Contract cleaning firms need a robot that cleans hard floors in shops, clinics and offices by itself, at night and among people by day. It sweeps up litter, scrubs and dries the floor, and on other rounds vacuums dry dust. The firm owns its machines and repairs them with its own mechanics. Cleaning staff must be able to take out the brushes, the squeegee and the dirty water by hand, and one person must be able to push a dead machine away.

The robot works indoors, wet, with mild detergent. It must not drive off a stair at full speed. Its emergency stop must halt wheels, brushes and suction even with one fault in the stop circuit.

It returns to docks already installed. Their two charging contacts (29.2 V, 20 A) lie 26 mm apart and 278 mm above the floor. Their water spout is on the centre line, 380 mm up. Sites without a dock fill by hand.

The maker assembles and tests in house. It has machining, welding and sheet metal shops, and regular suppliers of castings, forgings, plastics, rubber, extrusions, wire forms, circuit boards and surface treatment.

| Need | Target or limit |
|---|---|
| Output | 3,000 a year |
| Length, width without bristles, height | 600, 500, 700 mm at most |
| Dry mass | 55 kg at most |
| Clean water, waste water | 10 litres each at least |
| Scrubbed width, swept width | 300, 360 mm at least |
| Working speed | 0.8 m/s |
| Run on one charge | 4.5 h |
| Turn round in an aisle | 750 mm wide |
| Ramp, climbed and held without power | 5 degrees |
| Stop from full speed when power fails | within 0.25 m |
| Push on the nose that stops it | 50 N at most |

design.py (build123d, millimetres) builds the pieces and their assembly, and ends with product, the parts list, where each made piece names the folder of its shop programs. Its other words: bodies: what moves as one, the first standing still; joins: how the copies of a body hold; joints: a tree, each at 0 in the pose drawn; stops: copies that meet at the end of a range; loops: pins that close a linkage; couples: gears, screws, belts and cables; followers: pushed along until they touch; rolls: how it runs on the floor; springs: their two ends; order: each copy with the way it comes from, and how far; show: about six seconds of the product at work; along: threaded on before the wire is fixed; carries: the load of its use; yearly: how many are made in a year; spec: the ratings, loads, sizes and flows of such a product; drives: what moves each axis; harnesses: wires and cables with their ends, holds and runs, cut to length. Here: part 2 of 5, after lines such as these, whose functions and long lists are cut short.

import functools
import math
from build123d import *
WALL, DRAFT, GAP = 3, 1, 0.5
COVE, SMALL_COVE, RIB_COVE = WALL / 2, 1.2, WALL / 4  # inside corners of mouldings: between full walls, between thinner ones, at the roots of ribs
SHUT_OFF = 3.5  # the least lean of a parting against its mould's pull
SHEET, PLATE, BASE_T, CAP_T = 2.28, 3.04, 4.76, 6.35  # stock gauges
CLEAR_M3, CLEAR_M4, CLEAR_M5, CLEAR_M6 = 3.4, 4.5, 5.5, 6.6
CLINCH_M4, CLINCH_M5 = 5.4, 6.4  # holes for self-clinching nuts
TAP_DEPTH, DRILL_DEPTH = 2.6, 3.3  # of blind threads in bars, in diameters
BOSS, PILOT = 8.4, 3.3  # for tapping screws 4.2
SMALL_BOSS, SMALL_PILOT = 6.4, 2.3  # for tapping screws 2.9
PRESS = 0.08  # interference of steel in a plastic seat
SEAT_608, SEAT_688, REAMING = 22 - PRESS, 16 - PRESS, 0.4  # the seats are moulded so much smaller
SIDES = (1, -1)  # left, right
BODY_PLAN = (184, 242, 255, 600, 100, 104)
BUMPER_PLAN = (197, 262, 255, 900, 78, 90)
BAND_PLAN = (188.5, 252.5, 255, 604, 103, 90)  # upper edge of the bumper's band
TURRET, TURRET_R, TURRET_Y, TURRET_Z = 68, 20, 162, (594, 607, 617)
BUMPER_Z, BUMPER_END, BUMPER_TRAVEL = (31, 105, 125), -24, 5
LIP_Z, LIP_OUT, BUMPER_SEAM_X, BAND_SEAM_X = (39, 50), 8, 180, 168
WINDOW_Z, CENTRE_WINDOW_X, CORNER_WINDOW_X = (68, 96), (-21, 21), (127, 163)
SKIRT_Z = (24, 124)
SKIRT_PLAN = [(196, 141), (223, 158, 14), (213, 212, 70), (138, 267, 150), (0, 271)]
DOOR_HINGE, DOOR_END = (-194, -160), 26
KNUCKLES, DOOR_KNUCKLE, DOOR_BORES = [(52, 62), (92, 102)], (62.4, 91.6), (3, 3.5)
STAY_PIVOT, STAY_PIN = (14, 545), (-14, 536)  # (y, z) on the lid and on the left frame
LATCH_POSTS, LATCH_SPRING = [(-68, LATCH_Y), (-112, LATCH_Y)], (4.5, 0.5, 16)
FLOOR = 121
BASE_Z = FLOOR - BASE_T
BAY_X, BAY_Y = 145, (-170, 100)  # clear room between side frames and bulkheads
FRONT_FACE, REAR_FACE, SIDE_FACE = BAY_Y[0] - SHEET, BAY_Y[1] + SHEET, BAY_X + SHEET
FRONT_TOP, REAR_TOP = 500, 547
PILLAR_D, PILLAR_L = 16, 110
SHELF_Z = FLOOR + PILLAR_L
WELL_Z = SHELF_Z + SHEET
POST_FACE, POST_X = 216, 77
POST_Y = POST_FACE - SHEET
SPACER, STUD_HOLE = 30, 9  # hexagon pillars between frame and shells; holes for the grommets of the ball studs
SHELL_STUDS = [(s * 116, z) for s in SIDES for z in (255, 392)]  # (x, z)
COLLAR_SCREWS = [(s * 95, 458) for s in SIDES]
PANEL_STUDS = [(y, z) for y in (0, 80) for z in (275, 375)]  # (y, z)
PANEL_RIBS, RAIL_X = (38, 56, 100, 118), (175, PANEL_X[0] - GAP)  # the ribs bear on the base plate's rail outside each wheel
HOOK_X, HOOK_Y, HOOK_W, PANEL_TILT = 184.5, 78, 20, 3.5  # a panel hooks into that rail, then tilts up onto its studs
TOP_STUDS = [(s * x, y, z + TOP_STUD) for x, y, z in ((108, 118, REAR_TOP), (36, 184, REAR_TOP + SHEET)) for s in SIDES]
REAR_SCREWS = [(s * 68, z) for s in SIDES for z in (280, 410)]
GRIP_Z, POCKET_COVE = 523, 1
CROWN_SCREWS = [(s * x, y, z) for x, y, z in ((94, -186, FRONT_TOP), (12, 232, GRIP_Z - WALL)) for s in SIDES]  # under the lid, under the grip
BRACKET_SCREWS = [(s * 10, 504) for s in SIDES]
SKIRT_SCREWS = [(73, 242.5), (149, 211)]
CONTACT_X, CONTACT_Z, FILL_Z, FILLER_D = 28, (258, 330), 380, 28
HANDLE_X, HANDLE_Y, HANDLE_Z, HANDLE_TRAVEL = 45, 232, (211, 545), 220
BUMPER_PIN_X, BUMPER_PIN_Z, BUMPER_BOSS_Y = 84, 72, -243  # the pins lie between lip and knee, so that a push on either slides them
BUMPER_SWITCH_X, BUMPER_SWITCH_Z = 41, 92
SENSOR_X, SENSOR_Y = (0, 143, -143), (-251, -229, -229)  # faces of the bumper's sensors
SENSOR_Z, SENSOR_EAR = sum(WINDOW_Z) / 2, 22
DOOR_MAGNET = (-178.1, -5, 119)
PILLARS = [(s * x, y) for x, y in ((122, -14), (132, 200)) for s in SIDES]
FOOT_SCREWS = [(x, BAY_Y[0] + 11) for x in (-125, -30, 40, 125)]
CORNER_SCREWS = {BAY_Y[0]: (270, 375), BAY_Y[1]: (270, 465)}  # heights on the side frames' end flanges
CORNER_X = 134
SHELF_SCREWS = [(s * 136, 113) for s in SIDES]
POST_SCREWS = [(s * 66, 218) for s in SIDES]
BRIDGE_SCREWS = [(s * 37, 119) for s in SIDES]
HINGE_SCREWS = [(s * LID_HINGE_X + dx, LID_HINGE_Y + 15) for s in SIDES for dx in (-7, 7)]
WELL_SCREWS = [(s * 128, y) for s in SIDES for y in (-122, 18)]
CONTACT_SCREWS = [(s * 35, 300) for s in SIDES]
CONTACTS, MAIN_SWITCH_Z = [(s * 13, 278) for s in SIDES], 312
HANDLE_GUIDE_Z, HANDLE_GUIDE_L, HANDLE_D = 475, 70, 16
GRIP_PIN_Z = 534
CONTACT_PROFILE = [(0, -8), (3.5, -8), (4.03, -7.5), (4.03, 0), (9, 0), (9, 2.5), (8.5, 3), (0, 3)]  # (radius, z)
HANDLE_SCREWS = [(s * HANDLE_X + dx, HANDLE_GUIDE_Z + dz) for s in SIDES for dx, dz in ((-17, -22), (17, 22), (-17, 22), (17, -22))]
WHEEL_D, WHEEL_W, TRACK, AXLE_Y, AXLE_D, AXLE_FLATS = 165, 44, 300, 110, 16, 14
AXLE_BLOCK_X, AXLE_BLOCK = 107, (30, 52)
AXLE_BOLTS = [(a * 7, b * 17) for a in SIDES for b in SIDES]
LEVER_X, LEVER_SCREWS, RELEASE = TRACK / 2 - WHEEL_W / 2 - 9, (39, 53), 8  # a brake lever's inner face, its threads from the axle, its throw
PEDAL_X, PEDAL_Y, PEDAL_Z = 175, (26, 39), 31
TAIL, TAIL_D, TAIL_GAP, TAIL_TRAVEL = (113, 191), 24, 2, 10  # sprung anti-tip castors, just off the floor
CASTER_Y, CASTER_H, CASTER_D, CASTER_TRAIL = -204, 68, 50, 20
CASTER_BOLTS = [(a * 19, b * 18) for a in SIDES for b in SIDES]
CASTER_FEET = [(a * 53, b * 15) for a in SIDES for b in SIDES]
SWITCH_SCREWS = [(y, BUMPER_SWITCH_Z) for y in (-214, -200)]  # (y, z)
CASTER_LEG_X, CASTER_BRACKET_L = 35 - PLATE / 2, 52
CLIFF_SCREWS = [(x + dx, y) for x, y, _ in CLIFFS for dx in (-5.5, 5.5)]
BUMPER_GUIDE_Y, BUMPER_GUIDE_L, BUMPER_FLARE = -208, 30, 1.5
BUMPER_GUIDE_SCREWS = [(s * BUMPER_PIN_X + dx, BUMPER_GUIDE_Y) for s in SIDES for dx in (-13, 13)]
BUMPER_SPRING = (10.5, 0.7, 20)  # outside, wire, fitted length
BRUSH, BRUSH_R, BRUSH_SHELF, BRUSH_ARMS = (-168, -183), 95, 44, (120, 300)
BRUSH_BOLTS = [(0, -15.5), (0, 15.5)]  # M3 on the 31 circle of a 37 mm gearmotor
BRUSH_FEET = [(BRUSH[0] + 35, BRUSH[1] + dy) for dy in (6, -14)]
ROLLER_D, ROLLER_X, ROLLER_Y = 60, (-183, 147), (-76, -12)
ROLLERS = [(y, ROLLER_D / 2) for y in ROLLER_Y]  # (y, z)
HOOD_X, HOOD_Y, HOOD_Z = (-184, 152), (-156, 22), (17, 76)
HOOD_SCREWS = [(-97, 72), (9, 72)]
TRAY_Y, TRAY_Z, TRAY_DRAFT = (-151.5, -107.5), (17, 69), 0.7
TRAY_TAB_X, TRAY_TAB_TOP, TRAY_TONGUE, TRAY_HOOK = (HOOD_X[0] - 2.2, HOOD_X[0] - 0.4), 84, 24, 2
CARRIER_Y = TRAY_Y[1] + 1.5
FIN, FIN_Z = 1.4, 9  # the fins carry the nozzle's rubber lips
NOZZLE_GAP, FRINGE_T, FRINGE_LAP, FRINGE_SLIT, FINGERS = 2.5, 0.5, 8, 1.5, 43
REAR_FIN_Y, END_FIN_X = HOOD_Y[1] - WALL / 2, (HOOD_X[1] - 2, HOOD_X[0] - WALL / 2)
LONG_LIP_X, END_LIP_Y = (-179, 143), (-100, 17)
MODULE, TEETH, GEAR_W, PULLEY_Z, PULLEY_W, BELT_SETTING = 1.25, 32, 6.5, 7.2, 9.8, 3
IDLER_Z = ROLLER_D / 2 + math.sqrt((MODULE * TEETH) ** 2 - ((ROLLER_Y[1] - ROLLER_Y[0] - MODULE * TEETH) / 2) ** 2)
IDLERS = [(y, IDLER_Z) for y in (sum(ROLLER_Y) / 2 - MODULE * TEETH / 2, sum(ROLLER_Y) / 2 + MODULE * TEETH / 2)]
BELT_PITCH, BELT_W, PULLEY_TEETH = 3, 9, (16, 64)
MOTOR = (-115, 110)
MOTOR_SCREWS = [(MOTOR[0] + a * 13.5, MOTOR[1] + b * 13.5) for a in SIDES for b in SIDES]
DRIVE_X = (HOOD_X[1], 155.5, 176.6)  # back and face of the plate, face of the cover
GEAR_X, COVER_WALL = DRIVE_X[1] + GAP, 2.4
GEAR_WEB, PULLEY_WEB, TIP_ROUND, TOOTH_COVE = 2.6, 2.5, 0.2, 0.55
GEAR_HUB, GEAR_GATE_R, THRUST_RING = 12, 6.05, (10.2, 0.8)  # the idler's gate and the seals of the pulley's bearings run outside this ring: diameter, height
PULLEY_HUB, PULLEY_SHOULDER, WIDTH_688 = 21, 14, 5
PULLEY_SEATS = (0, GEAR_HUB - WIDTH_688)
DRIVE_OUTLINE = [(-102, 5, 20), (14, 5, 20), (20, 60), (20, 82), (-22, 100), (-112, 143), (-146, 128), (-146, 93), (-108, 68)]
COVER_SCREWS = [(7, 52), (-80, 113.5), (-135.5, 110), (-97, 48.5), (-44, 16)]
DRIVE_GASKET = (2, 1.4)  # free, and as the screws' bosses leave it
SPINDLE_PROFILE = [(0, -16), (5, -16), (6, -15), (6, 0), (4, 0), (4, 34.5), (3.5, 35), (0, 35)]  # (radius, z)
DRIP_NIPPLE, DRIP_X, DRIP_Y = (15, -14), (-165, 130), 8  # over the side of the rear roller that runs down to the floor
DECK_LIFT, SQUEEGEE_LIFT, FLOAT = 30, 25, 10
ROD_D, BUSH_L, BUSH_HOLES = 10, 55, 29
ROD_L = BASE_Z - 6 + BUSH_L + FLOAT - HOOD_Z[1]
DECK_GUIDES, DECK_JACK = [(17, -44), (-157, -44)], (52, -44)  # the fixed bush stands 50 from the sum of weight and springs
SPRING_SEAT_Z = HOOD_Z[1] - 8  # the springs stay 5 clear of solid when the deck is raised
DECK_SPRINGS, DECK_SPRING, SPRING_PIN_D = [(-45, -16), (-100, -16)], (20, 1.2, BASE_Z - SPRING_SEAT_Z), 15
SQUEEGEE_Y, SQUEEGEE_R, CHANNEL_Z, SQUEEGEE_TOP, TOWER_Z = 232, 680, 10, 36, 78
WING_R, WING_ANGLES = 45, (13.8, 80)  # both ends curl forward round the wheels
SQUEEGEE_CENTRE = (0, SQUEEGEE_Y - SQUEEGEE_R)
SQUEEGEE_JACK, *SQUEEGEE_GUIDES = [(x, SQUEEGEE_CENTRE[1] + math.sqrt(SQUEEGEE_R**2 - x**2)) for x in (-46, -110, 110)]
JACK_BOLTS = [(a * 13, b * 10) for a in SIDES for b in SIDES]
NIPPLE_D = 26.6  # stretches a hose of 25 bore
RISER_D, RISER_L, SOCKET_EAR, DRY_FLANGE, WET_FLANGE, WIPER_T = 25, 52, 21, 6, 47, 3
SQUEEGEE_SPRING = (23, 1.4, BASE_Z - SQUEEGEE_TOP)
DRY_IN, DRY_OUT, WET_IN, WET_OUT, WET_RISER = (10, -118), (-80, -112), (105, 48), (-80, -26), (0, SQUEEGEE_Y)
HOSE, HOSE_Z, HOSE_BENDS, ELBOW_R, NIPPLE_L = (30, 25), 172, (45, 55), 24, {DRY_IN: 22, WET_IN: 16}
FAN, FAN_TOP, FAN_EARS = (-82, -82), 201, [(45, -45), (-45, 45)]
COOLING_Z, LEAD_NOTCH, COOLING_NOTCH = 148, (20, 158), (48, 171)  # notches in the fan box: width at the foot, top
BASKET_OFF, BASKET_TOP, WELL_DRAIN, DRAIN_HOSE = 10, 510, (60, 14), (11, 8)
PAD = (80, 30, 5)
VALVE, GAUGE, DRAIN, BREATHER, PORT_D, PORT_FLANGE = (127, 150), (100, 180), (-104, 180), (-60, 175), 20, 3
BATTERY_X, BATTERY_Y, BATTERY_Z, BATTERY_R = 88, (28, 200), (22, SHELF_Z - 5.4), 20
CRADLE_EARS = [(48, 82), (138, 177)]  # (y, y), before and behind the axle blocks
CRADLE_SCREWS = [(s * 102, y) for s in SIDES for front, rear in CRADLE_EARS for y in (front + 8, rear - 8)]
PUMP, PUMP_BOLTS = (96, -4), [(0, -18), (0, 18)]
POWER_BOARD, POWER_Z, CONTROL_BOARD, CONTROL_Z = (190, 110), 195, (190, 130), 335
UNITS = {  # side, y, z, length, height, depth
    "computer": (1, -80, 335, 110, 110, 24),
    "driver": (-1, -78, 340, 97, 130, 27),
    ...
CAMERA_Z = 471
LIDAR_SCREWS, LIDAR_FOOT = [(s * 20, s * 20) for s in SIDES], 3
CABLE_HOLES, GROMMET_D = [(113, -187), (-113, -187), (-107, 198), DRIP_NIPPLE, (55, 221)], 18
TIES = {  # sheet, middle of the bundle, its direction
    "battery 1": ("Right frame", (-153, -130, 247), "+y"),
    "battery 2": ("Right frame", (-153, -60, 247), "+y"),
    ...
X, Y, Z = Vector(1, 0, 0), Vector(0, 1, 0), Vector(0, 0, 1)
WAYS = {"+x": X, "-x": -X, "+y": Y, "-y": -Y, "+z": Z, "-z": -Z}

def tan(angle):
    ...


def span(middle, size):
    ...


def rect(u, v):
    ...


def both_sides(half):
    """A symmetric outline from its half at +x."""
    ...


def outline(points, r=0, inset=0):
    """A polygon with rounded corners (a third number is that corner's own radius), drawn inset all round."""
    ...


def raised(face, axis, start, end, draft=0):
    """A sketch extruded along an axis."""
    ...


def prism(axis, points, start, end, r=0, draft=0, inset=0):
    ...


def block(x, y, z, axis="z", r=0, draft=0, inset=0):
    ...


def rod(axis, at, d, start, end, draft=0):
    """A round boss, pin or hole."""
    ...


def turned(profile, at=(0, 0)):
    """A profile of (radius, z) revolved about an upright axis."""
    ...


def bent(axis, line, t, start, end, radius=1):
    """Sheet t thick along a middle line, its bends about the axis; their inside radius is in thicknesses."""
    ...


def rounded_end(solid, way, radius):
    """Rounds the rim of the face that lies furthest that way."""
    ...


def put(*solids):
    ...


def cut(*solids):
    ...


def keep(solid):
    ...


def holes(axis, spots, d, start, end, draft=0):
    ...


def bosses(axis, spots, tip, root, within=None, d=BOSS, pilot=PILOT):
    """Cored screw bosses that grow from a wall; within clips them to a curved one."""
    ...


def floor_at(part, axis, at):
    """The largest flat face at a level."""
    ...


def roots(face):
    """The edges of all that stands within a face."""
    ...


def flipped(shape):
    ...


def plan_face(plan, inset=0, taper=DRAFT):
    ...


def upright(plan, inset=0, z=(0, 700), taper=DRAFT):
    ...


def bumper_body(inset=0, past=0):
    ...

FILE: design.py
def bumper_wedge():
    """Its upper and lower edges close in rearward by the mould's draft"""
    return block((-300, 300), (-BUMPER_PLAN[1] - 40, 100), span((BUMPER_Z[0] + BUMPER_Z[2]) / 2, BUMPER_Z[2] - BUMPER_Z[0] + 0.7), "y", draft=0.6)


def bumper_windows(grow=0, y=(-275, -215)):
    spans = (CENTRE_WINDOW_X, CORNER_WINDOW_X, (-CORNER_WINDOW_X[1], -CORNER_WINDOW_X[0]))
    return [block(x, y, WINDOW_Z, "y", 3, 0.6, -0.3 - grow) for x in spans]


def knee_ledge():
    """A narrow step, from which the band rises."""
    knee = BUMPER_Z[1]
    step = Solid.make_loft([(Plane.XY.offset(z) * plan_face(BUMPER_PLAN, inset)).outer_wire() for z, inset in ((knee - 0.6, -0.5), (knee, 1.2), (knee + 4, 1.4))], ruled=True)
    return block((-300, 300), (-300, 100), (knee - 0.6, knee + 4)) - step


def bumper_sill():
    """The band's top runs on under the front shell's foot, and shuts the gap that the bumper's travel needs."""
    nose, end, low = -BAND_PLAN[1], DOOR_HINGE[1] - 10, FLOOR + 0.7
    return prism("x", [(nose, low), (end, low + (end - nose) * tan(0.6)), (end, 130), (nose, 130)], -300, 300) - upright(BODY_PLAN, 1)


def window_relief():
    """A shallow scallop that runs outward from the corner window, and tapers."""
    (low, high), x = WINDOW_Z, CORNER_WINDOW_X[1]
    return prism("y", [(x - 4, low), (x + 9, low + 2, 4), (x + 9, high - 2, 4), (x - 4, high)], -260, -200) - upright(BUMPER_PLAN, 1.2)


def sensor_screws():
    """(x, y, z) of the two bosses under each of the bumper's sensors."""
    return [(x + dx, y, SENSOR_Z - SENSOR_EAR) for x, y in zip(SENSOR_X, SENSOR_Y) for dx in (-7, 7)]


def make_bumper():
    hinge_x, hinge_y = DOOR_HINGE
    with BuildPart() as p:
        add(bumper_body() & bumper_wedge())
        cut(bumper_body(WALL, 1) - bumper_sill())
        cut(block((0, 300), (BUMPER_END, 300), (0, 200)), block((-300, 0), (hinge_y - 5, 300), (0, 200)))
        cut(*[block(span(s * BUMPER_SEAM_X, 1), (-260, -190), (LIP_Z[1], BUMPER_Z[1] - 1)) - upright(BUMPER_PLAN, 0.7) for s in SIDES])
        cut(*[block(span(s * BAND_SEAM_X, 1), (-260, -190), (BUMPER_Z[1], 130)) - Pos(0, 0.9) * bumper_body() for s in SIDES])
        cut(knee_ledge())
        cut(*bumper_windows(), window_relief(), flipped(window_relief()))
        within = upright(BUMPER_PLAN, 2)
        bosses("y", [(s * BUMPER_PIN_X, BUMPER_PIN_Z) for s in SIDES], BUMPER_BOSS_Y, -265, within, 12, 6.9)
        bosses("y", [(s * BUMPER_SWITCH_X, BUMPER_SWITCH_Z) for s in SIDES], BUMPER_BOSS_Y, -265, within, SMALL_BOSS, SMALL_PILOT)
        stop_y = CASTER_Y - CASTER_BRACKET_L / 2 - BUMPER_TRAVEL  # two ribs end the travel on the legs of the steel caster bracket
        put(*[block(span(s * CASTER_LEG_X, 2.6), (stop_y, -265), (CASTER_H + 7, BUMPER_Z[1] - 3), "y", draft=-0.6) & within for s in SIDES])
        for x, y, z in sensor_screws():
            bosses("y", [(x, z)], y, -265, within, SMALL_BOSS, SMALL_PILOT)
        for z in KNUCKLES:  # of the door's hinge
            put(rod("z", DOOR_HINGE, 8, *z))
            put(block((hinge_x - 1, hinge_x + 4.1), (hinge_y, hinge_y - 50), (z[0] - 0.1, z[1] + 0.1), "y", draft=-0.6) & upright(BUMPER_PLAN, 0.1))
        holes("z", [DOOR_HINGE], DOOR_BORES[0], 51, 103)
    return p.part


def make_bumper_lip():
    low, top = LIP_Z
    with BuildPart() as p:
        loft([Plane.XY.offset(z) * plan_face(BUMPER_PLAN, -out) for z, out in ((low, LIP_OUT - 2), (low + 2, LIP_OUT), (top - 4, LIP_OUT), (top - 1.5, LIP_OUT - 2), (top, 1))], ruled=True)
        cut(upright(BUMPER_PLAN))
        cut(block((0, 300), (BUMPER_END, 300), (0, 200)), block((-300, 0), (DOOR_HINGE[1] - 8, 300), (0, 200)))
    return p.part


def window_pane(k):
    with BuildPart() as p:
        add(upright(BUMPER_PLAN, WALL, (50, 110)))
        cut(upright(BUMPER_PLAN, WALL + 1.5))
        keep(bumper_windows(3)[k])
    return p.part


def make_centre_window():
    return window_pane(0)


def make_corner_window():
    """Turned over, the same pane serves the right corner."""
    return window_pane(1)


def make_side_door():
    """Right flank"""
    hinge_x, hinge_y = DOOR_HINGE
    with BuildPart() as p:
        add(bumper_body() & bumper_wedge())
        cut(bumper_body(WALL, 1))
        keep(block((-300, -150), (hinge_y + 5, DOOR_END), (0, 200)))
        cut(knee_ledge())
        put(block((-193, -202), (hinge_y + 16, DOOR_END - 1), span(sum(LIP_Z) / 2, 3.6), "x", 0, 3) - upright(BUMPER_PLAN, 1))
        put(rod("z", DOOR_HINGE, 8, *DOOR_KNUCKLE), block(span(hinge_x + 1.2, 2.6), (hinge_y, hinge_y + 8), DOOR_KNUCKLE))
        holes("z", [DOOR_HINGE], DOOR_BORES[1], 51, 103)
        bosses("x", [DOOR_MAGNET[1:]], DOOR_MAGNET[0], -200, bumper_body(2), 9.5, 6.1)
    return p.part


def skirt_body(inset=0, z=SKIRT_Z):
    return prism("z", [*SKIRT_PLAN, (-30, SKIRT_PLAN[-1][1]), (-30, SKIRT_PLAN[0][1])], *z, 0, DRAFT, inset)


def skirt_end():
    """In the wheel arch the wall's end leans with the mould's shut-off"""
    return block((-60, 181), (130, 160), (FLOOR, 0), draft=-SHUT_OFF)


def skirt():
    with BuildPart() as p:
        add(skirt_body())
        fillet(p.edges().group_by(Axis.Z)[-1], 5)
        room = skirt_body(WALL, (SKIRT_Z[0] - 1, FLOOR))
        cut(room.fillet(2, room.edges().group_by(Axis.Z)[-1]))
        cut(prism("z", [(-60, 100), (181, 100), (181, 185), (151, 197), (127, 238), (86, 238), (86, 236.4), (66, 236.4), (66, 251), (GAP, 251), (GAP, 300), (-60, 300)], 0, 200))
        cut(skirt_end())
        (x, y), (far_x, far_y) = SKIRT_SCREWS  # it slides sideways under two shoulder screws, and a sprung barb clicks behind one
        cut(block((far_x - 14, far_x + 3.4), span(far_y, 6), (115, 130), r=2.9))
        slot = [(-9, 3), (2.9, 3, 2.8), (2.9, -1.5), (10, -1.5, 0.7), (10, -3, 0.7), (-1, -3), (-2.4, -2.15), (-7, -3.4), (-9, -3.4)]
        cut(prism("z", [(x + u, y + v, *r) for u, v, *r in slot], 115, 130))
    return p.part


def make_left_skirt():
    return skirt()


def make_right_skirt():
    with BuildPart() as p:
        add(skirt())
        mirror(about=Plane.YZ, mode=Mode.REPLACE)
    return p.part


# =============================== frame ===============================


def around(at, spots):
    return [(at[0] + u, at[1] + v) for u, v in spots]


def axle_bolts():
    return [spot for s in SIDES for spot in around((s * AXLE_BLOCK_X, AXLE_Y), AXLE_BOLTS)]


def bush_screws(guides):
    return [(x + s * BUSH_HOLES / 2, y) for x, y in guides for s in SIDES]


def socket_screws():
    return [(x + s * SOCKET_EAR, y) for x, y in (DRY_IN, WET_RISER) for s in SIDES]


def skirt_screws():
    return [(s * x, y) for s in SIDES for x, y in SKIRT_SCREWS]


def board_holes(size, z=0):
    return [(a * (size[0] / 2 - 5), z + b * (size[1] / 2 - 5)) for a in (-1, 0, 1) for b in SIDES]


def standoff_spots():
    return board_holes(POWER_BOARD, POWER_Z) + board_holes(CONTROL_BOARD, CONTROL_Z)


def unit_screws(name):
    _, y, z, length, height, _ = UNITS[name]
    return [(y + s * (length / 2 - 8), z + s * max(height / 2 - 12, 0)) for s in SIDES]


def tie_slots(piece, axis, start, end):
    """Two slots leave a bar for each cable tie."""
    for owner, at, along in TIES.values():
        if owner == piece:
            (u, v), (du, dv) = ([c for c, name in zip(point, "xyz") if name != axis] for point in (at, WAYS[along]))
            cut(*[prism(axis, rect(span(u + s * 4.5 * dv, 3.5 + 4.5 * abs(du)), span(v + s * 4.5 * du, 3.5 + 4.5 * abs(dv))), start, end, 1) for s in SIDES])


def make_base_plate():
    through = (BASE_Z - 1, FLOOR + 1)
    with BuildPart() as p:
        extrude(Plane.XY.offset(BASE_Z) * plan_face(BODY_PLAN, 6), BASE_T, Z)
        lug = [(RAIL_X[1], HOOK_Y - 19), (HOOK_X + 6, HOOK_Y - 16), (HOOK_X + 6, HOOK_Y + 16), (RAIL_X[1], HOOK_Y + 19)]
        rail = prism("z", [(150, 17), (RAIL_X[1], 17), *lug, (RAIL_X[1], 126), (RAIL_X[1] - 2, 132), (RAIL_X[1] - 2, 198, 12), (150, 198)], BASE_Z, FLOOR, 2)
        slot = block((HOOK_X - 4.5, HOOK_X + GAP), span(HOOK_Y, HOOK_W + 1), through, r=0.6)
        put(rail, flipped(rail))
        cut(slot, flipped(slot))
        cut(*[block((s * 124.5, s * RAIL_X[0]), span(AXLE_Y, 158), through, r=5) for s in SIDES])  # wheels
        cut(prism("z", [(68, -147), (148, -147), (148, -150), (200, -150), (200, 19), (149, 19), (149, -83), (68, -83)], *through, 1.4))  # roller drive
        cut(battery_body(through, -1.5))
        holes("z", axle_bolts() + PILLARS, CLEAR_M6, *through)
        holes("z", DECK_SPRINGS, SPRING_PIN_D + 1.5, *through)
        holes("z", [FAN], 40, *through)  # the motor's cooling air leaves here
        holes("z", CRADLE_SCREWS, 5, *through)
        holes("z", CLIFF_SCREWS, 3, *through)
        holes("z", DECK_GUIDES + SQUEEGEE_GUIDES, 19.4, *through)
        holes("z", [DRY_IN], 31.6, *through)
        cut(block(span(0, 31.6), (SQUEEGEE_Y - 15.8, 300), through, r=15.8))
        holes("z", [DECK_JACK, SQUEEGEE_JACK, WELL_DRAIN], 12, *through)
        holes("z", CABLE_HOLES, GROMMET_D, *through)
        with BuildSketch(Plane.XY.offset(BASE_Z)):  # the blower's exhaust
            with Locations(FAN), PolarLocations(46, 16):
                Circle(5.5)
        extrude(amount=BASE_T, mode=Mode.SUBTRACT)
        holes("z", around(DECK_JACK, JACK_BOLTS) + around(SQUEEGEE_JACK, JACK_BOLTS) + around(PUMP, PUMP_BOLTS), CLEAR_M3, *through)
        holes("z", around((0, CASTER_Y), CASTER_FEET) + BRUSH_FEET, 4, *through)
        tapped = FOOT_SCREWS + BUMPER_GUIDE_SCREWS + around(FAN, FAN_EARS) + socket_screws() + skirt_screws()
        holes("z", tapped + bush_screws(DECK_GUIDES) + bush_screws(SQUEEGEE_GUIDES), 4, *through)
        tie_slots("Base plate", "z", *through)
    return p.part.clean()


def make_front_bulkhead():
    y, through = BAY_Y[0] - SHEET / 2, (FRONT_FACE - 1, BAY_Y[0] + 1)
    with BuildPart() as p:
        add(bent("x", [(y + 19, FLOOR + SHEET / 2), (y, FLOOR + SHEET / 2), (y, FRONT_TOP - SHEET / 2), (y - 23, FRONT_TOP - SHEET / 2)], SHEET, -150, 150))
        keep(prism("y", both_sides([(146, 100), (146, 405, 10), (110, 440, 10), (110, 520)]), -220, -140))
        holes("z", FOOT_SCREWS, CLEAR_M4, 115, 130)
        holes("z", [at[:2] for at in CROWN_SCREWS[:2]], CLINCH_M4, 490, 510)
        holes("y", SHELL_STUDS, STUD_HOLE, *through)
        holes("y", COLLAR_SCREWS + [(s * CORNER_X, z) for s in SIDES for z in CORNER_SCREWS[BAY_Y[0]]], CLEAR_M4, *through)
        holes("y", standoff_spots(), 4.2, *through)
        cut(rod("y", (FAN[0], COOLING_Z), HOSE[1], *through) - [rod("y", at, 12, *through) for at in standoff_spots()])  # the blower's cooling air
        holes("y", [(s * 22.5, CAMERA_Z) for s in SIDES], CLEAR_M3, *through)
        tie_slots("Front bulkhead", "y", *through)
    return p.part.clean()


def make_rear_bulkhead():
    y, through = BAY_Y[1] + SHEET / 2, (BAY_Y[1] - 1, REAR_FACE + 1)
    with BuildPart() as p:
        add(bent("x", [(y + 20, WELL_Z + SHEET / 2), (y, WELL_Z + SHEET / 2), (y, REAR_TOP - SHEET / 2), (y + 27, REAR_TOP - SHEET / 2)], SHEET, -150, 150))
        keep(prism("y", both_sides([(146, 200), (146, 485, 10), (124, 510, 10), (124, 560)]), 80, 140))
        cut(*[block((s * 12, s * 112), through, z, "y", 15) for s in SIDES for z in ((265, 365), (390, 490))])
        holes("z", SHELF_SCREWS, CLEAR_M4, 225, 240)
        holes("z", BRIDGE_SCREWS + HINGE_SCREWS, CLINCH_M4, 540, 550)
        holes("z", [at[:2] for at in TOP_STUDS[:2]], STUD_HOLE, 540, 550)
        holes("y", [(s * CORNER_X, z) for s in SIDES for z in CORNER_SCREWS[BAY_Y[1]]], CLEAR_M4, *through)
        tie_slots("Rear bulkhead", "z", 540, 550)
    return p.part.clean()


def side_frame(side, name):
    x, (front, rear), through = BAY_X + SHEET / 2, BAY_Y, (BAY_X - 1, SIDE_FACE + 1)
    with BuildPart() as p:
        add(bent("z", [(127, front + SHEET / 2), (x, front + SHEET / 2), (x, rear - SHEET / 2), (127, rear - SHEET / 2)], SHEET, 250, 500))
        keep(prism("x", [(-180, 240), (110, 240), (110, 485), (20, 485, 8), (-20, 440, 8), (-110, 440, 8), (-150, 400, 8), (-180, 400)], 100, 160))
        put(bent("y", [(113, SHELF_Z + SHEET / 2), (x, SHELF_Z + SHEET / 2), (x, 260)], SHEET, front + 10, rear - 10))
        cut(block((100, 121), (-180, -26), (225, 240), r=2), block((100, 121), (-2, 110), (225, 240), r=2))
        holes("z", PILLARS[:1], CLEAR_M6, 225, 240)
        holes("z", WELL_SCREWS[:2], CLINCH_M4, 225, 240)
        for y, heights in CORNER_SCREWS.items():
            holes("y", [(CORNER_X, z) for z in heights], CLINCH_M4, y - 3, y + 3)
        holes("x", PANEL_STUDS, STUD_HOLE, *through)
        holes("x", [at for unit in UNITS if UNITS[unit][0] == side for at in unit_screws(unit)], CLEAR_M3, *through)
        if side > 0:  # an ear carries the lid's stay
            y, z = STAY_PIN
            put(prism("x", [(y - 26, 430), (y + 22, 430), (y + 22, 480), (y + 8, z + 6, 5), (y - 8, z + 6, 5)], BAY_X, SIDE_FACE))
            holes("x", [STAY_PIN], 4, *through)
        tie_slots(name, "x", *through)
        if side < 0:
            mirror(about=Plane.YZ, mode=Mode.REPLACE)
    return p.part.clean()


def make_left_frame():
    return side_frame(1, "Left frame")


def make_right_frame():
    return side_frame(-1, "Right frame")


def make_tank_shelf():
    z, through = SHELF_Z + SHEET / 2, (SHELF_Z - 1, WELL_Z + 1)
    with BuildPart() as p:
        add(bent("x", [(REAR_FACE, z), (POST_Y - SHEET / 2, z), (POST_Y - SHEET / 2, 210)], SHEET, -POST_X, POST_X))
        put(prism("z", both_sides([(166, REAR_FACE, 3), (166, 175, 8), (146, 210, 8), (POST_X + 25, 210, 3), (POST_X + 15, 203, 3)]), SHELF_Z, WELL_Z))
        holes("z", [VALVE, GAUGE, DRAIN], 26, *through)
        holes("z", PILLARS[2:], CLEAR_M6, *through)
        holes("z", SHELF_SCREWS, CLINCH_M4, *through)
        holes("y", POST_SCREWS, CLINCH_M4, 208, 216)
        tie_slots("Tank shelf", "z", *through)
    return p.part.clean()

def make_rear_post():
    y, z, through = POST_Y + SHEET / 2, REAR_TOP + SHEET / 2, (POST_Y - 1, POST_FACE + 1)
    with BuildPart() as p:
        add(bent("x", [(y, 210), (y, z), (111, z)], SHEET, -POST_X - 1, POST_X + 1, 1.5))
        keep(prism("y", both_sides([(POST_X, 200), (POST_X, 508, 8), (45, 530, 8), (45, 560)]), 100, 230))
        holes("y", POST_SCREWS, CLEAR_M4, *through)
        holes("y", REAR_SCREWS + CONTACT_SCREWS + HANDLE_SCREWS + BRACKET_SCREWS, CLINCH_M4, *through)
        holes("y", [(0, FILL_Z)], 32, *through)
        holes("z", BRIDGE_SCREWS, CLEAR_M4, 540, 560)
        holes("z", around((0, TURRET_Y), LIDAR_SCREWS), 3, 540, 560)
        holes("z", [at[:2] for at in TOP_STUDS[2:]], STUD_HOLE, 540, 560)
        tie_slots("Rear post", "z", 540, 560)
    return p.part.clean()


def make_crown_bracket():
    y, z = POST_FACE + SHEET / 2, GRIP_Z - WALL - SHEET / 2
    with BuildPart() as p:
        add(bent("x", [(y, 496), (y, z), (241, z)], SHEET, -21, 21))
        holes("y", BRACKET_SCREWS, CLEAR_M5, 210, 225)  # the play sets the crown's height
        holes("z", [at[:2] for at in CROWN_SCREWS[2:]], CLINCH_M4, 510, 530)
    return p.part


def make_pillar():
    with BuildPart() as p:
        Cylinder(PILLAR_D / 2, PILLAR_L, align=(Align.CENTER, Align.CENTER, Align.MIN))
        chamfer(p.edges().filter_by(GeomType.CIRCLE), 0.5)
        tapped_ends(6, 1, PILLAR_L)
    return p.part


def tapped_ends(d, pitch, length):
    """A thread, over a drilled hole, in both ends of a bar."""
    thread, drilled = TAP_DEPTH * d, DRILL_DEPTH * d
    hole = turned([(0, 0), (d / 2, 0), (d / 2, thread), ((d - pitch) / 2, thread), ((d - pitch) / 2, drilled), (0, drilled + 0.3 * (d - pitch))])
    cut(hole, Pos(0, 0, length) * Rot(180, 0, 0) * hole)


def axle_profile():
    """The extrusion of the axle block, about the axle: outline and core."""
    half, slot, top, foot = AXLE_BLOCK[1] / 2, AXLE_FLATS / 2 + 0.1, BASE_Z - WHEEL_D / 2, 0.2 - AXLE_D / 2
    return both_sides([(half, top), (half, foot), (slot, foot), (slot, AXLE_D / 2)]), rect((-9, 9), (15, top - 6))


def make_axle_block():
    rim, core = axle_profile()
    top, foot = rim[0][1], rim[1][1]
    with BuildPart() as p:
        add(prism("x", rim, *span(0, AXLE_BLOCK[0])))
        cut(prism("x", core, -30, 30))
        holes("z", AXLE_BOLTS, 5, foot, top)
        holes("z", AXLE_BOLTS, 6, foot, foot + 15)
        holes("z", AXLE_BOLTS, 6, top, top - 15)
    return p.part


def make_axle_cap():
    """Its arm passes the battery cradle's ear and carries an anti-tip castor. Turned over, it serves the right side."""
    (w, l), (x, y) = (size / 2 for size in AXLE_BLOCK), (TAIL[0] - AXLE_BLOCK_X, TAIL[1] - AXLE_Y)
    with BuildPart() as p:
        with BuildSketch():
            add(outline([(-w, -l), (w, -l), (w, y + 10), (x - 10, y + 10), (x - 10, y - 12), (4, y - 12), (4, l), (-w, l)], 3))
            with Locations(*AXLE_BOLTS, (x, y)):
                Circle(CLEAR_M6 / 2, mode=Mode.SUBTRACT)
        extrude(amount=CAP_T, dir=Z)
    return p.part


def brake_pedal(side):
    """It leads the brake's lever out ahead of the tyre. With the side panel off, it is pressed down to push the robot."""
    (front, rear), x, z, end = PEDAL_Y, LEVER_X - PLATE / 2, WHEEL_D / 2, AXLE_Y - LEVER_SCREWS[0] + 6
    with BuildPart() as p:
        add(bent("y", [(x, z + 10), (x, PEDAL_Z), (PEDAL_X, PEDAL_Z)], PLATE, front, end))
        keep(prism("x", [(front, 0), (rear, 0), (rear, z - 7, 5), (end, z - 7, 3), (end, z + 7, 3), (front, z + 7, 8)], 100, 200))
        holes("x", [(AXLE_Y - y, z) for y in LEVER_SCREWS], CLEAR_M3, 100, 130)
        if side < 0:
            mirror(about=Plane.YZ, mode=Mode.REPLACE)
    return p.part.clean()


def make_left_pedal():
    return brake_pedal(1)


def make_right_pedal():
    return brake_pedal(-1)


def make_caster_bracket():
    low, high, x = CASTER_H + PLATE / 2, BASE_Z - PLATE / 2, CASTER_LEG_X
    with BuildPart() as p:
        add(bent("y", both_sides([(61, high), (x, high), (x, low)]), PLATE, *span(0, CASTER_BRACKET_L)))
        holes("z", CASTER_BOLTS, CLINCH_M5, 60, 80)
        holes("z", CASTER_FEET, CLEAR_M4, 110, 120)
        holes("x", [(y - CASTER_Y, z) for y, z in SWITCH_SCREWS], 3, -40, 40)
    return p.part


def make_brush_bracket():
    low, high = BRUSH_SHELF - SHEET / 2, BASE_Z - SHEET / 2
    with BuildPart() as p:
        add(bent("y", [(-18, low), (24, low), (24, high), (42, high)], SHEET, -21, 21))
        cut(*[prism("z", [(-19, s * 10), (-7, s * 22), (-19, s * 22)], 35, 50) for s in SIDES])
        cut(block((-30, 6.2), span(0, 12.4), (35, 50), r=6.2))
        holes("z", BRUSH_BOLTS, CLEAR_M3, 35, 50)
        holes("z", [(x - BRUSH[0], y - BRUSH[1]) for x, y in BRUSH_FEET], CLEAR_M4, 110, 120)
    return p.part


def make_brush_hub():
    """Hexagon drive of the side brush, with a magnet in its end."""
    with BuildPart() as p:
        with BuildSketch():
            RegularPolygon(7, 6, major_radius=False)
        extrude(amount=24)
        holes("z", [(0, 0)], 6, 0, 24)
        holes("y", [(0, 19)], 3, 0, 8)
    return p.part


def battery_body(z, inset=0):
    return block((-BATTERY_X, BATTERY_X), BATTERY_Y, z, r=BATTERY_R, inset=inset)


def make_battery_cradle():
    """It walls the pack in on four sides, and lets it down through the base plate for a change."""
    wall, low, high = SHEET / 2 + 0.7, BATTERY_Z[0] - SHEET / 2, BASE_Z - SHEET / 2
    x, front, rear = BATTERY_X + wall, BATTERY_Y[0] - wall, BATTERY_Y[1] + wall
    (start, before), (behind, end) = CRADLE_EARS
    with BuildPart() as p:
        add(bent("y", both_sides([(110, high), (x, high), (x, low)]), SHEET, start, end))
        cut(block((-120, 120), (before, behind), (BASE_Z - 10, FLOOR), "x", 2))
        put(bent("x", [(front, 80), (front, low), (rear, low), (rear, 50)], SHEET, BATTERY_R - BATTERY_X, BATTERY_X - BATTERY_R))
        holes("z", [(s * 50, y) for s in SIDES for y in (start + 15, end - 15)], 12, low - SHEET, low + SHEET)  # drains
        holes("z", CRADLE_SCREWS, CLEAR_M5, high - SHEET, high + SHEET)
    return p.part.clean()


def pad(thick):
    with BuildPart() as p:
        with BuildSketch():
            RectangleRounded(*PAD[:2], 4)
        extrude(amount=thick)
    return p.part


def make_rubber_pad():
    return pad(PAD[2])


def make_battery_pad():
    return pad(8)


def make_tank_pad():
    return pad(12)


def slide_guide(bore, length, height, screws, flare=0.5):
    """A plain bearing along y, height above its flange."""
    half = bore / 2 + 2.8
    with BuildPart() as p:
        add(block(span(0, 2 * screws[0][0] + 11), span(0, length), (0, WALL), r=1))
        put(prism("y", both_sides([(half + 0.5, WALL), (half, height + half, half - 0.3)]), *span(0, length)))
        cut(block(span(0, bore + 0.6), span(0, length - 5), (0, height - bore / 2 - 1.6), r=1, draft=DRAFT))
        cut(*[rod("y", (0, height), bore, 0, s * length, -flare) for s in SIDES])
        holes("z", screws, CLEAR_M4, 0, WALL)
    return p.part.clean()


def make_bumper_guide():
    """The flared bore lets one corner of the bumper go in alone."""
    return slide_guide(8.2, BUMPER_GUIDE_L, BASE_Z - BUMPER_PIN_Z, [(13, 0), (-13, 0)], BUMPER_FLARE)


def make_handle_guide():
    with BuildPart() as p:
        add(slide_guide(HANDLE_D + 0.2, HANDLE_GUIDE_L, HANDLE_Y - POST_FACE, [(a * 17, b * 22) for a in SIDES for b in SIDES]))
        put(rod("z", (0, 0), 10, 0.5, 6.6, -DRAFT))
        holes("z", [(0, 0)], 6 - PRESS, 0, 12)  # seat of the ball plunger, whose flange the rear post shuts in
        holes("z", [(0, 0)], 7.4, 0, 1.2)
    return p.part


def coil(outer, wire, length):
    with BuildPart() as p:
        with BuildSketch():
            Circle(outer / 2)
            Circle(outer / 2 - wire, mode=Mode.SUBTRACT)
        extrude(amount=length)
    return p.part


def make_bumper_spring():
    return coil(*BUMPER_SPRING)


def make_latch_spring():
    return coil(*LATCH_SPRING)


def handle_holes():
    """(height, axis, through both walls) in a handle tube: stop pin, grip pin and two detents."""
    detent = HANDLE_GUIDE_Z - HANDLE_Z[0]
    stop = detent - HANDLE_GUIDE_L / 2 - HANDLE_TRAVEL - 1.5
    return [(stop, "x", True), (GRIP_PIN_Z - HANDLE_Z[0], "y", True), (detent, "y", False), (detent - HANDLE_TRAVEL, "y", False)]


def make_handle_tube():
    with BuildPart() as p:
        add(coil(HANDLE_D, 1.5, HANDLE_Z[1] - HANDLE_Z[0]))
        for z, axis, through in handle_holes():
            holes(axis, [(0, z)], 3, -10, 10 * through)
    return p.part


def grip_notch():
    return block((-30, 30), (HANDLE_Y + 5, HANDLE_Y + 15), (GRIP_Z - 1, GRIP_Z + 13), draft=3)


def make_handle_grip():
    low, top = GRIP_Z, HANDLE_Z[1]
    with BuildPart() as p:
        add(block((-56, 56), span(HANDLE_Y, 22), (low, top + 2.6), r=10.9, draft=0.6))
        fillet(p.edges().group_by(Axis.Z)[-1], 3.5)
        holes("z", [(s * HANDLE_X, HANDLE_Y) for s in SIDES], HANDLE_D + 0.1, top, low - 1, -0.5)
        cut(rounded_end(block((-34.5, 34.5), span(HANDLE_Y, 16.5), (low - 1, top), r=1.2, draft=0.6), Z, RIB_COVE), grip_notch())
        holes("y", [(s * HANDLE_X, GRIP_PIN_Z) for s in SIDES], 3, 215, 250)
    return p.part


def carrier_box(inset=0, start=POST_FACE):
    return block((-CONTACT_X, CONTACT_X), (start, BODY_PLAN[2] - inset), CONTACT_Z, "y", 8, DRAFT, inset)


def wire_way():
    return block((-19, 19), (POST_FACE - 1, 250), (250, 270), "y", 0, 3)


def make_contact_carrier():
    with BuildPart() as p:
        add(carrier_box())
        put(block((-41, 41), (POST_FACE, POST_FACE + WALL), span(CONTACT_SCREWS[0][1], 14), "y", 4))
        cut(rounded_end(carrier_box(WALL, POST_FACE - 1), Y, COVE), wire_way())
        holes("y", CONTACT_SCREWS, CLEAR_M4, 210, 225)
        holes("y", CONTACTS, 8, 250, 260)
        put(block(span(0, 2.6), (BODY_PLAN[2], BODY_PLAN[2] + 6), span(CONTACTS[0][1], 28), "y", 1, DRAFT))  # keeps a coin or key from bridging them
        cut(block(span(0, 19.2), (250, 260), span(MAIN_SWITCH_Z, 12.9)))
    return p.part


def make_charging_contact():
    """Its knurl bites into the carrier's wall, and holds it against the torque of the terminal screw."""
    with BuildPart() as p:
        add(turned(CONTACT_PROFILE))
        holes("z", [(0, 0)], 4, -8, -0.8)
        cut(turned([(0, -2), (1.65, -2), (1.65, 0.7), (0, 1.7)]))
    return p.part


# =============================== brush deck and squeegee ===============================


def hood_body(inset=0):
    (front, rear), (low, top) = HOOD_Y, HOOD_Z
    lean = (top - low) * tan(DRAFT)
    section = [(front + inset, low - bool(inset)), (rear - inset, low - bool(inset)), (rear - lean - inset, top - inset, 5 - inset), (front + lean + inset, top - inset, 5 - inset)]
    solid = prism("x", section, HOOD_X[0] - 40 * bool(inset), HOOD_X[1])
    return solid & prism("y", [(-300, 0), (HOOD_X[1] - inset + GAP, 0), (HOOD_X[1] - inset - GAP, 100), (-300, 100)], -200, 100) if inset else solid


def roller_notches():
    return [prism("x", [(y - 14.8, 5), (y + 14.8, 5), (y + 14, z + 14.2, 13.9), (y - 14, z + 14.2, 13.9)], 140, HOOD_X[1], inset=-RIB_COVE) for y, z in ROLLERS]


def tongue_slot():
    return block((145, 153), span(sum(TRAY_Y) / 2, TRAY_TONGUE + 0.6), (TRAY_Z[1] - 2, TRAY_Z[1] + TRAY_HOOK + 0.6))


def brush_relief():
    """Room for the side brush's bristles under the hood's corner."""
    return block((HOOD_X[0] - 45, -135), (HOOD_Y[0] - 5, HOOD_Y[0] + 8), (HOOD_Z[0] - 1, HOOD_Z[0] + 5), draft=5)


def rod_sockets(spots, low, seat, high):
    for at in spots:
        put(rod("z", at, ROD_D + 5.6, low, high, DRAFT) - rod("z", at, ROD_D + 0.05, seat, high, -0.5))
    holes("z", spots, CLEAR_M5, low - WALL, seat)


def riser_socket(at, low):
    put(rod("z", at, RISER_D + 5, low, low + 5, DRAFT) - rod("z", at, RISER_D + 0.1, low, low + 5, -0.5))
    holes("z", [at], RISER_D - 3, low - WALL, low)


def make_hood():
    top = HOOD_Z[1]
    with BuildPart() as p:
        add(hood_body())
        room = hood_body(WALL)
        room = room.fillet(COVE, room.faces().sort_by(Axis.X)[-1].edges().sort_by(Axis.Z)[1:])
        cut(room, *roller_notches(), tongue_slot(), brush_relief())
        for y, z in HOOD_SCREWS:
            for x in ((HOOD_X[1] - 1, HOOD_X[1] - 12), (HOOD_X[0], HOOD_X[0] + 8)):
                put(prism("x", [(y - 4, top - 1), (y - 3.8, z - 3.9, 3.7), (y + 3.8, z - 3.9, 3.7), (y + 4, top - 1)], *x))
        holes("x", HOOD_SCREWS, PILOT, HOOD_X[1], HOOD_X[1] - 12)
        holes("x", HOOD_SCREWS, 4, HOOD_X[0], HOOD_X[0] + 8)
        put(drip_body(2.1, (top, top + 1)) - drip_body(3.4, (top + 2, top - 1)))  # tongue for the drip bar's weld
        rod_sockets(DECK_GUIDES, top, top, BASE_Z - 6 - DECK_LIFT)
        x, y = DECK_GUIDES[0]  # ribs spread the fixed rod's moment over the roof
        put(*[block((-135, 135), span(y + s * 6.4, 2.2), (top, top + 3.6), draft=DRAFT) for s in SIDES], block(span(x, 2.2), (y - 52, y - 6.4), (top, top + 3.4), draft=DRAFT))
        fillet(floor_at(p.part, Axis.Z, top).inner_wires().sort_by(SortBy.LENGTH)[-1].edges(), RIB_COVE)
        riser_socket(DRY_IN, top)
        holes("z", [DECK_JACK], 8.6, top - WALL, top)
        put(*[rod("z", at, DECK_SPRING[0] + 7, top - WALL, SPRING_SEAT_Z - WALL, 2) for at in DECK_SPRINGS])
        holes("z", DECK_SPRINGS, DECK_SPRING[0] + 1.5, top, SPRING_SEAT_Z, 2)
        put(*[rod("z", at, SPRING_PIN_D, SPRING_SEAT_Z, BASE_Z + FLOAT + 2, 0.6) for at in DECK_SPRINGS])
        holes("z", DECK_SPRINGS, SPRING_PIN_D - 5, SPRING_SEAT_Z - WALL, BASE_Z + FLOAT - GAP, 0.6)
        put(block(LONG_LIP_X, span(REAR_FIN_Y, FIN), (FIN_Z, HOOD_Z[0]), draft=-0.6))
        put(block(span(END_FIN_X[0], FIN), END_LIP_Y, (FIN_Z, HOOD_Z[0]), draft=-0.6) - roller_notches())
        x = TRAY_TAB_X[0] - 0.4
        hook = [(HOOD_X[0], top), (x, top), (x, top + TRAY_HOOK), (x - 1, top + TRAY_HOOK), (x - 3.6, top - 1.5), (x - 3.6, top - WALL), (HOOD_X[0], top - WALL)]
        put(*[prism("y", hook, *span(sum(TRAY_Y) / 2 + s * (TRAY_TONGUE / 2 + 4), 7)) for s in SIDES])  # the tray hangs on these
        holes("z", [(DRIP_X[0] + 10 + k * (DRIP_X[1] - DRIP_X[0] - 20) / 7, DRIP_Y) for k in range(8)], 0.8, top - WALL, top)  # all run at a 200 mL/min pulse
    return p.part.clean()


def drip_body(inset, z):
    (left, right), y, (x, end) = DRIP_X, DRIP_Y, DRIP_NIPPLE
    tee = [(left, y - 5), (x - 5, y - 5), (x - 5, end - 6), (x + 5, end - 6), (x + 5, y - 5), (right, y - 5), (right, y + 5), (left, y + 5)]
    return prism("z", tee, *z, 3, DRAFT, inset)


def make_drip_bar():
    low = HOOD_Z[1]
    with BuildPart() as p:
        add(drip_body(0, (low, low + 5)))
        put(rod("z", DRIP_NIPPLE, 5, low + 5, low + 17, DRAFT))  # for 6 x 4 tube
        cut(drip_body(2, (low - 1, low + 3)), rod("z", DRIP_NIPPLE, 2.6, low, low + 18, 0.5))
    return p.part


def bearing_bosses(p, root, tip, cove):
    put(*[rod("x", at, 28, root, tip, 0.6) for at in ROLLERS])
    fillet(roots(floor_at(p.part, Axis.X, root)), cove)


def motor_slots():
    """The motor slides along the line of centres to set the belt."""
    along = math.degrees(math.atan2(MOTOR[1] - IDLERS[0][1], MOTOR[0] - IDLERS[0][0]))
    with BuildSketch() as sketch:
        for spots, d in (([MOTOR], 22.2), (MOTOR_SCREWS, CLEAR_M4)):
            with Locations(spots):
                SlotCenterToCenter(BELT_SETTING, d, rotation=along)
    return [raised(face, "x", *DRIVE_X[:2]) for face in sketch.faces()]


def make_drive_plate(stock=0):
    back, face, cover = DRIVE_X
    with BuildPart() as p:
        add(prism("x", DRIVE_OUTLINE, back, face, 12, DRAFT))
        bearing_bosses(p, back, back - 18, RIB_COVE)
        for end in (back - 18, face):
            holes("x", ROLLERS, 20, back - 7, end, -DRAFT)
        holes("x", ROLLERS, SEAT_608 - stock, back - 18, back - 11)  # seats of 608 bearings
        holes("x", ROLLERS, SEAT_608 - stock, face - 7, face)
        put(rod("x", IDLERS[0], THRUST_RING[0], GEAR_X, face, -10))  # shoulder for the inner ring of the pulley's bearing
        holes("x", IDLERS, 8 - PRESS - stock, back, GEAR_X)
        cut(*motor_slots())
        holes("x", HOOD_SCREWS, CLEAR_M4, back, face)
        bosses("x", COVER_SCREWS, cover - 5, face, d=SMALL_BOSS, pilot=SMALL_PILOT)
    return p.part


def cover_body(inset=0):
    body = prism("x", DRIVE_OUTLINE, DRIVE_X[1] + DRIVE_GASKET[1] - bool(inset), DRIVE_X[2] - inset, 12, DRAFT, inset)
    return rounded_end(body, X, SMALL_COVE + COVER_WALL - inset)


def make_drive_gasket():
    """Closed-cell foam: it keeps the scrub water out of the gear case, and the grease in."""
    with BuildPart() as p:
        extrude(outline(DRIVE_OUTLINE, 12, -0.2) - outline(DRIVE_OUTLINE, 12, 3), DRIVE_GASKET[0], Z)
    return p.part


def make_drive_cover():
    face, floor, tip, (ring, relief) = DRIVE_X[2], DRIVE_X[2] - COVER_WALL, GEAR_X + GEAR_HUB + 0.3, THRUST_RING
    with BuildPart() as p:
        add(cover_body())
        cut(cover_body(COVER_WALL))
        put(*[rod("x", at, 9.6, face - 1, face - 5, DRAFT) for at in COVER_SCREWS])
        holes("x", COVER_SCREWS, 6.4, face, face - 2.8)
        holes("x", COVER_SCREWS, 3.2, face, face - 5)
        bosses("x", IDLERS, tip, floor, d=12.5, pilot=8)
        fillet(roots(floor_at(p.part, Axis.X, floor)), RIB_COVE)
        cut(*[rod("x", at, 14, tip, tip + relief) - rod("x", at, ring, tip, tip + relief, -10) for at in IDLERS])
        cut(block((tip, floor), span(IDLERS[1][0], 8.7), span(IDLER_Z, 8.14), "x", 3.9, 0.5))  # a slot for the second pin
        bosses("x", IDLERS, DRIVE_X[0] + 20.2, floor, d=10, pilot=5)  # shoulders behind the pins
    return p.part


def gear_face():
    """Involute teeth of 20 degrees, with backlash, full-radius roots and rounded tips."""
    pitch = MODULE * TEETH / 2
    base, foot, tip = pitch * math.cos(math.radians(20)), pitch - 0.75 * MODULE, pitch + MODULE

    def flank(radius, side):
        roll = [math.tan(a) - a for a in (math.acos(min(base / r, 1)) for r in (pitch, radius))]
        return side * math.degrees(math.pi / 2 / TEETH - 0.06 / pitch + roll[0] - roll[1])

    def spot(k, radius, side):
        return Vector(radius, 0).rotate(Axis.Z, k * 360 / TEETH + flank(radius, side))

    edges = []
    for k in range(TEETH):
        rising, falling = (Edge.make_three_point_arc(*[spot(k, r, side) for r in (foot, pitch, tip)]) for side in (-1, 1))
        edges += [rising, falling, Edge.make_line(rising @ 1, falling @ 1), Edge.make_tangent_arc(falling @ 0, -(falling % 0), spot(k + 1, foot, -1))]
    face = Face(Wire(edges))
    return face.fillet_2d(TIP_ROUND, [v for v in face.vertices() if Vector(v).length > pitch])


def make_roller_gear():
    """On a spindle its slot takes the cross pin; the same gear idles on a greased dowel, which plate and cover carry."""
    with BuildPart() as p:
        extrude(gear_face(), GEAR_W, Z)
        cut(rod("z", (0, 0), 32, GEAR_WEB, GEAR_W, -2))
        put(rod("z", (0, 0), 13.8, GEAR_WEB, GEAR_HUB, DRAFT), rod("z", (0, 0), 12, 0, -0.4))
        fillet(floor_at(p.part, Axis.Z, GEAR_WEB).edges(), SMALL_COVE)
        holes("z", [(0, 0)], 8.15, -1, GEAR_HUB)
        cut(block((-8, 8), span(0, 3.4), (7.7, 13), draft=-0.5))
    return p.part


def pulley_radius(teeth):
    return teeth * BELT_PITCH / math.tau - 0.38  # HTD 3M: the pitch line lies in the belt


def pulley_face(teeth):
    with BuildSketch() as sketch:
        Circle(pulley_radius(teeth))
        with PolarLocations(pulley_radius(teeth) - 0.3, teeth):
            Circle(0.95, mode=Mode.SUBTRACT)
    return sketch.face()


def make_pulley_gear(stock=0):
    """Two 688 bearings, pressed in from either side against a shoulder, carry the belt's pull."""
    with BuildPart() as p:
        extrude(gear_face(), PULLEY_Z, Z)
        extrude(Plane.XY.offset(PULLEY_Z) * pulley_face(PULLEY_TEETH[1]), PULLEY_W, Z)
        cut(rod("z", (0, 0), 32.5, 0, PULLEY_Z, 2), rod("z", (0, 0), 53.5, PULLEY_Z + PULLEY_WEB, PULLEY_Z + PULLEY_W, -2))
        put(rod("z", (0, 0), PULLEY_HUB, PULLEY_Z, 0, DRAFT), rod("z", (0, 0), PULLEY_HUB, PULLEY_Z + PULLEY_WEB, GEAR_HUB, DRAFT))
        inside = p.faces().filter_by(Axis.Z).filter_by_position(Axis.Z, PULLEY_Z - GAP, PULLEY_Z + GAP).sort_by(SortBy.AREA)[0]
        fillet(inside.edges() + floor_at(p.part, Axis.Z, PULLEY_Z + PULLEY_WEB).edges(), SMALL_COVE)
        fillet(roots(floor_at(p.part, Axis.Z, PULLEY_Z)), TOOTH_COVE)
        holes("z", [(0, 0)], PULLEY_SHOULDER, 0, GEAR_HUB)
        cut(*[rod("z", (0, 0), SEAT_688 - stock, z, z + WIDTH_688) for z in PULLEY_SEATS])
        cut(*[rod("z", (0, 0), SEAT_688 + 0.8, end, GEAR_HUB / 2, 45) for end in (0, GEAR_HUB)])  # lead-ins
    return p.part


def spindle_holes():
    """(z, diameter) of the cross holes: drive dog, gear pin."""
    return [(-8, 4), (GEAR_X + 9.55 - (DRIVE_X[0] - 18), 3)]


def make_spindle():
    with BuildPart() as p:
        add(turned(SPINDLE_PROFILE))
        for z, d in spindle_holes():
            holes("x", [(0, z)], d, -8, 8)
    return p.part


def make_roller_carrier(stock=0):
    x = HOOD_X[0]
    with BuildPart() as p:
        add(block((x, x - WALL), (CARRIER_Y, HOOD_Y[1]), (FIN_Z + 5.5, 78), "x", 5, DRAFT))
        put(block(span(END_FIN_X[1], FIN), END_LIP_Y, (FIN_Z, FIN_Z + 6)))
        bearing_bosses(p, x, x + 12, SMALL_COVE)
        holes("x", ROLLERS, SEAT_608 - stock, x + 12, x + 5)  # seats of 608 bearings
        holes("x", ROLLERS, 20.4, x + 5, x, DRAFT)
        holes("x", HOOD_SCREWS, CLEAR_M3, x - WALL, x)
    return p.part


def lip_section():
    """A rubber channel that pinches a fin, with a lip that ends on the floor; (across, z)."""
    outer, jaw = FIN / 2 + 1.2, FIN / 2 - 0.15
    return both_sides([(0.5, 0), (0.7, FIN_Z - 2), (outer, FIN_Z - 1), (outer, FIN_Z + 5), (jaw, FIN_Z + 5), (jaw, FIN_Z)])


def lip(ends):
    with BuildPart() as p:
        extrude(outline(lip_section()), ends[1] - ends[0], Z)
    return p.part


def make_front_lip():
    """A limp fringe on the tray's rear wall. It keeps the air near the floor; 0.003 N folds a finger back, and litter up to 17 high passes."""
    left, right = LONG_LIP_X
    free, pitch = TRAY_Z[0] - NOZZLE_GAP, (right - left) / FINGERS
    slits = [span(left + k * pitch, FRINGE_SLIT) for k in range(1, FINGERS)]
    edge = [spot for a, b in slits for spot in ((a, -free), (a, 0), (b, 0), (b, -free))]
    with BuildPart() as p:
        extrude(outline([(left, -free), *edge, (right, -free), (right, FRINGE_LAP), (left, FRINGE_LAP)], 0.6), FRINGE_T, Z)
        extrude(outline(rect((left, right), (1.5, FRINGE_LAP)), 0.6), 1.6, Z)  # its back
    return p.part


def make_rear_lip():
    return lip(LONG_LIP_X)


def make_end_lip():
    return lip(END_LIP_Y)


def tray_body(inset=0):
    return block((HOOD_X[0] + 0.4, HOOD_X[1] - 3.7), TRAY_Y, (TRAY_Z[1] + bool(inset), TRAY_Z[0] + inset), "z", 4, TRAY_DRAFT, inset)


def tray_mouth():
    return block((-172, 136), (TRAY_Y[1] - 8, TRAY_Y[1] + 8), (TRAY_Z[1] + 1, ROLLER_D - 2), draft=5)


def make_debris_tray():
    """A drawer: lifted off the hood's hooks by its tab, it pulls out through the side door."""
    middle, top = sum(TRAY_Y) / 2, TRAY_Z[1]
    neck = TRAY_TONGUE - 2 * (HOOD_Z[1] - top) * tan(SHUT_OFF)
    with BuildPart() as p:
        add(tray_body())
        put(block((TRAY_TAB_X[0], 0), span(middle, neck), (top - 2, top)), block((0, HOOD_X[1] - GAP), span(middle, TRAY_TONGUE), (top - 2, top)))
        tee = both_sides([(neck / 2, top), (TRAY_TONGUE / 2, HOOD_Z[1]), (20, HOOD_Z[1]), (19, TRAY_TAB_TOP, 4)])
        put(prism("x", [(middle + u, *rest) for u, *rest in tee], *TRAY_TAB_X) & block(TRAY_TAB_X, TRAY_Y, (top, TRAY_TAB_TOP), draft=0.6))
        cut(tray_body(1.6), tray_mouth())
        holes("z", [(x, middle + dy) for x in range(-166, 135, 20) for dy in (-10, 10)], 2, TRAY_Z[0], TRAY_Z[0] + 2)  # water drains to the squeegee
    return p.part.clean()


def make_guide_rod():
    with BuildPart() as p:
        Cylinder(ROD_D / 2 - 0.02, ROD_L, align=(Align.CENTER, Align.CENTER, Align.MIN))
        chamfer(p.edges().filter_by(GeomType.CIRCLE), 0.5)
        tapped_ends(5, 0.8, ROD_L)
    return p.part


def make_riser():
    return coil(RISER_D, 1.5, RISER_L)


def slide_socket(flange):
    """The riser slides in its barrel; its nipple takes a hose of 25 bore. It is widest at the flange."""
    with BuildPart() as p:
        add(turned([(13.6, 0), (15.6 - flange * tan(0.6), 0), (15.6, flange), *([(15.2, 46)] if flange < 44 else [(15.6, 50)]), (NIPPLE_D / 2, 50), (NIPPLE_D / 2 - 0.2, 70), (10.9, 70), (11.2, 47), (13.2, 44)]))
        put(prism("z", both_sides([(5, 15.9, 4), (SOCKET_EAR + 5.5, 5, 4), (SOCKET_EAR + 5.5, -5, 4), (5, -15.9, 4)]), flange, flange + WALL) - rod("z", (0, 0), 29, 0, 60))
        holes("z", [(s * SOCKET_EAR, 0) for s in SIDES], CLEAR_M4, 0, 60)
    return p.part.clean()


def make_dry_socket():
    return slide_socket(DRY_FLANGE)


def make_wet_socket():
    return slide_socket(WET_FLANGE)


def make_wiper():
    return coil(RISER_D + 6.2, 4.2, WIPER_T)


def make_deck_spring():
    return coil(*DECK_SPRING)


def make_squeegee_spring():
    return coil(*SQUEEGEE_SPRING)


def wing_centre():
    return Vector(SQUEEGEE_CENTRE) + Vector(0, SQUEEGEE_R - WING_R).rotate(Axis.Z, -WING_ANGLES[0])


def wing_end():
    """The left wing's end: x runs on along the wing, y outward from its centre."""
    return Pos(wing_centre()) * Rot(0, 0, -WING_ANGLES[1])


def past_wing(past=0):
    return wing_end() * block((past, 60), (0, 110), (-50, 90), draft=-DRAFT, inset=50 * tan(DRAFT))


def swept(section, past=0, lofted=False):
    """A section (rearward from the middle line, z) along the squeegee's arc and wings; the ends lean in with the draft."""
    start, end = WING_ANGLES
    axis = Axis((*SQUEEGEE_CENTRE, 0), Z)
    face = (Plane.YZ * outline([(SQUEEGEE_Y + u, *rest) for u, *rest in section])).rotate(axis, -start)
    wing = Solid.revolve(face, end + 10 - start, Axis(wing_centre(), -Z)) - past_wing(past)
    middle = Solid.make_loft([face.rotate(axis, k * start / 4).outer_wire() for k in range(9)]) if lofted else Solid.revolve(face, 2 * start, axis)
    return middle + [wing, flipped(wing)]


def channel(half, low, high, r=0):
    """A section that is half wide at the floor, and narrows upward by 2 degrees a side; r rounds its upper corners."""
    return both_sides([(half - low * tan(2), low), (half - high * tan(2), high, r)])


def tower(inset=0):
    """The lift rod's washer has the whole float's room in it, and lifts by its roof."""
    return rod("z", SQUEEGEE_JACK, 24 - 2 * inset, SQUEEGEE_TOP - WALL, TOWER_Z + WALL - inset, DRAFT)
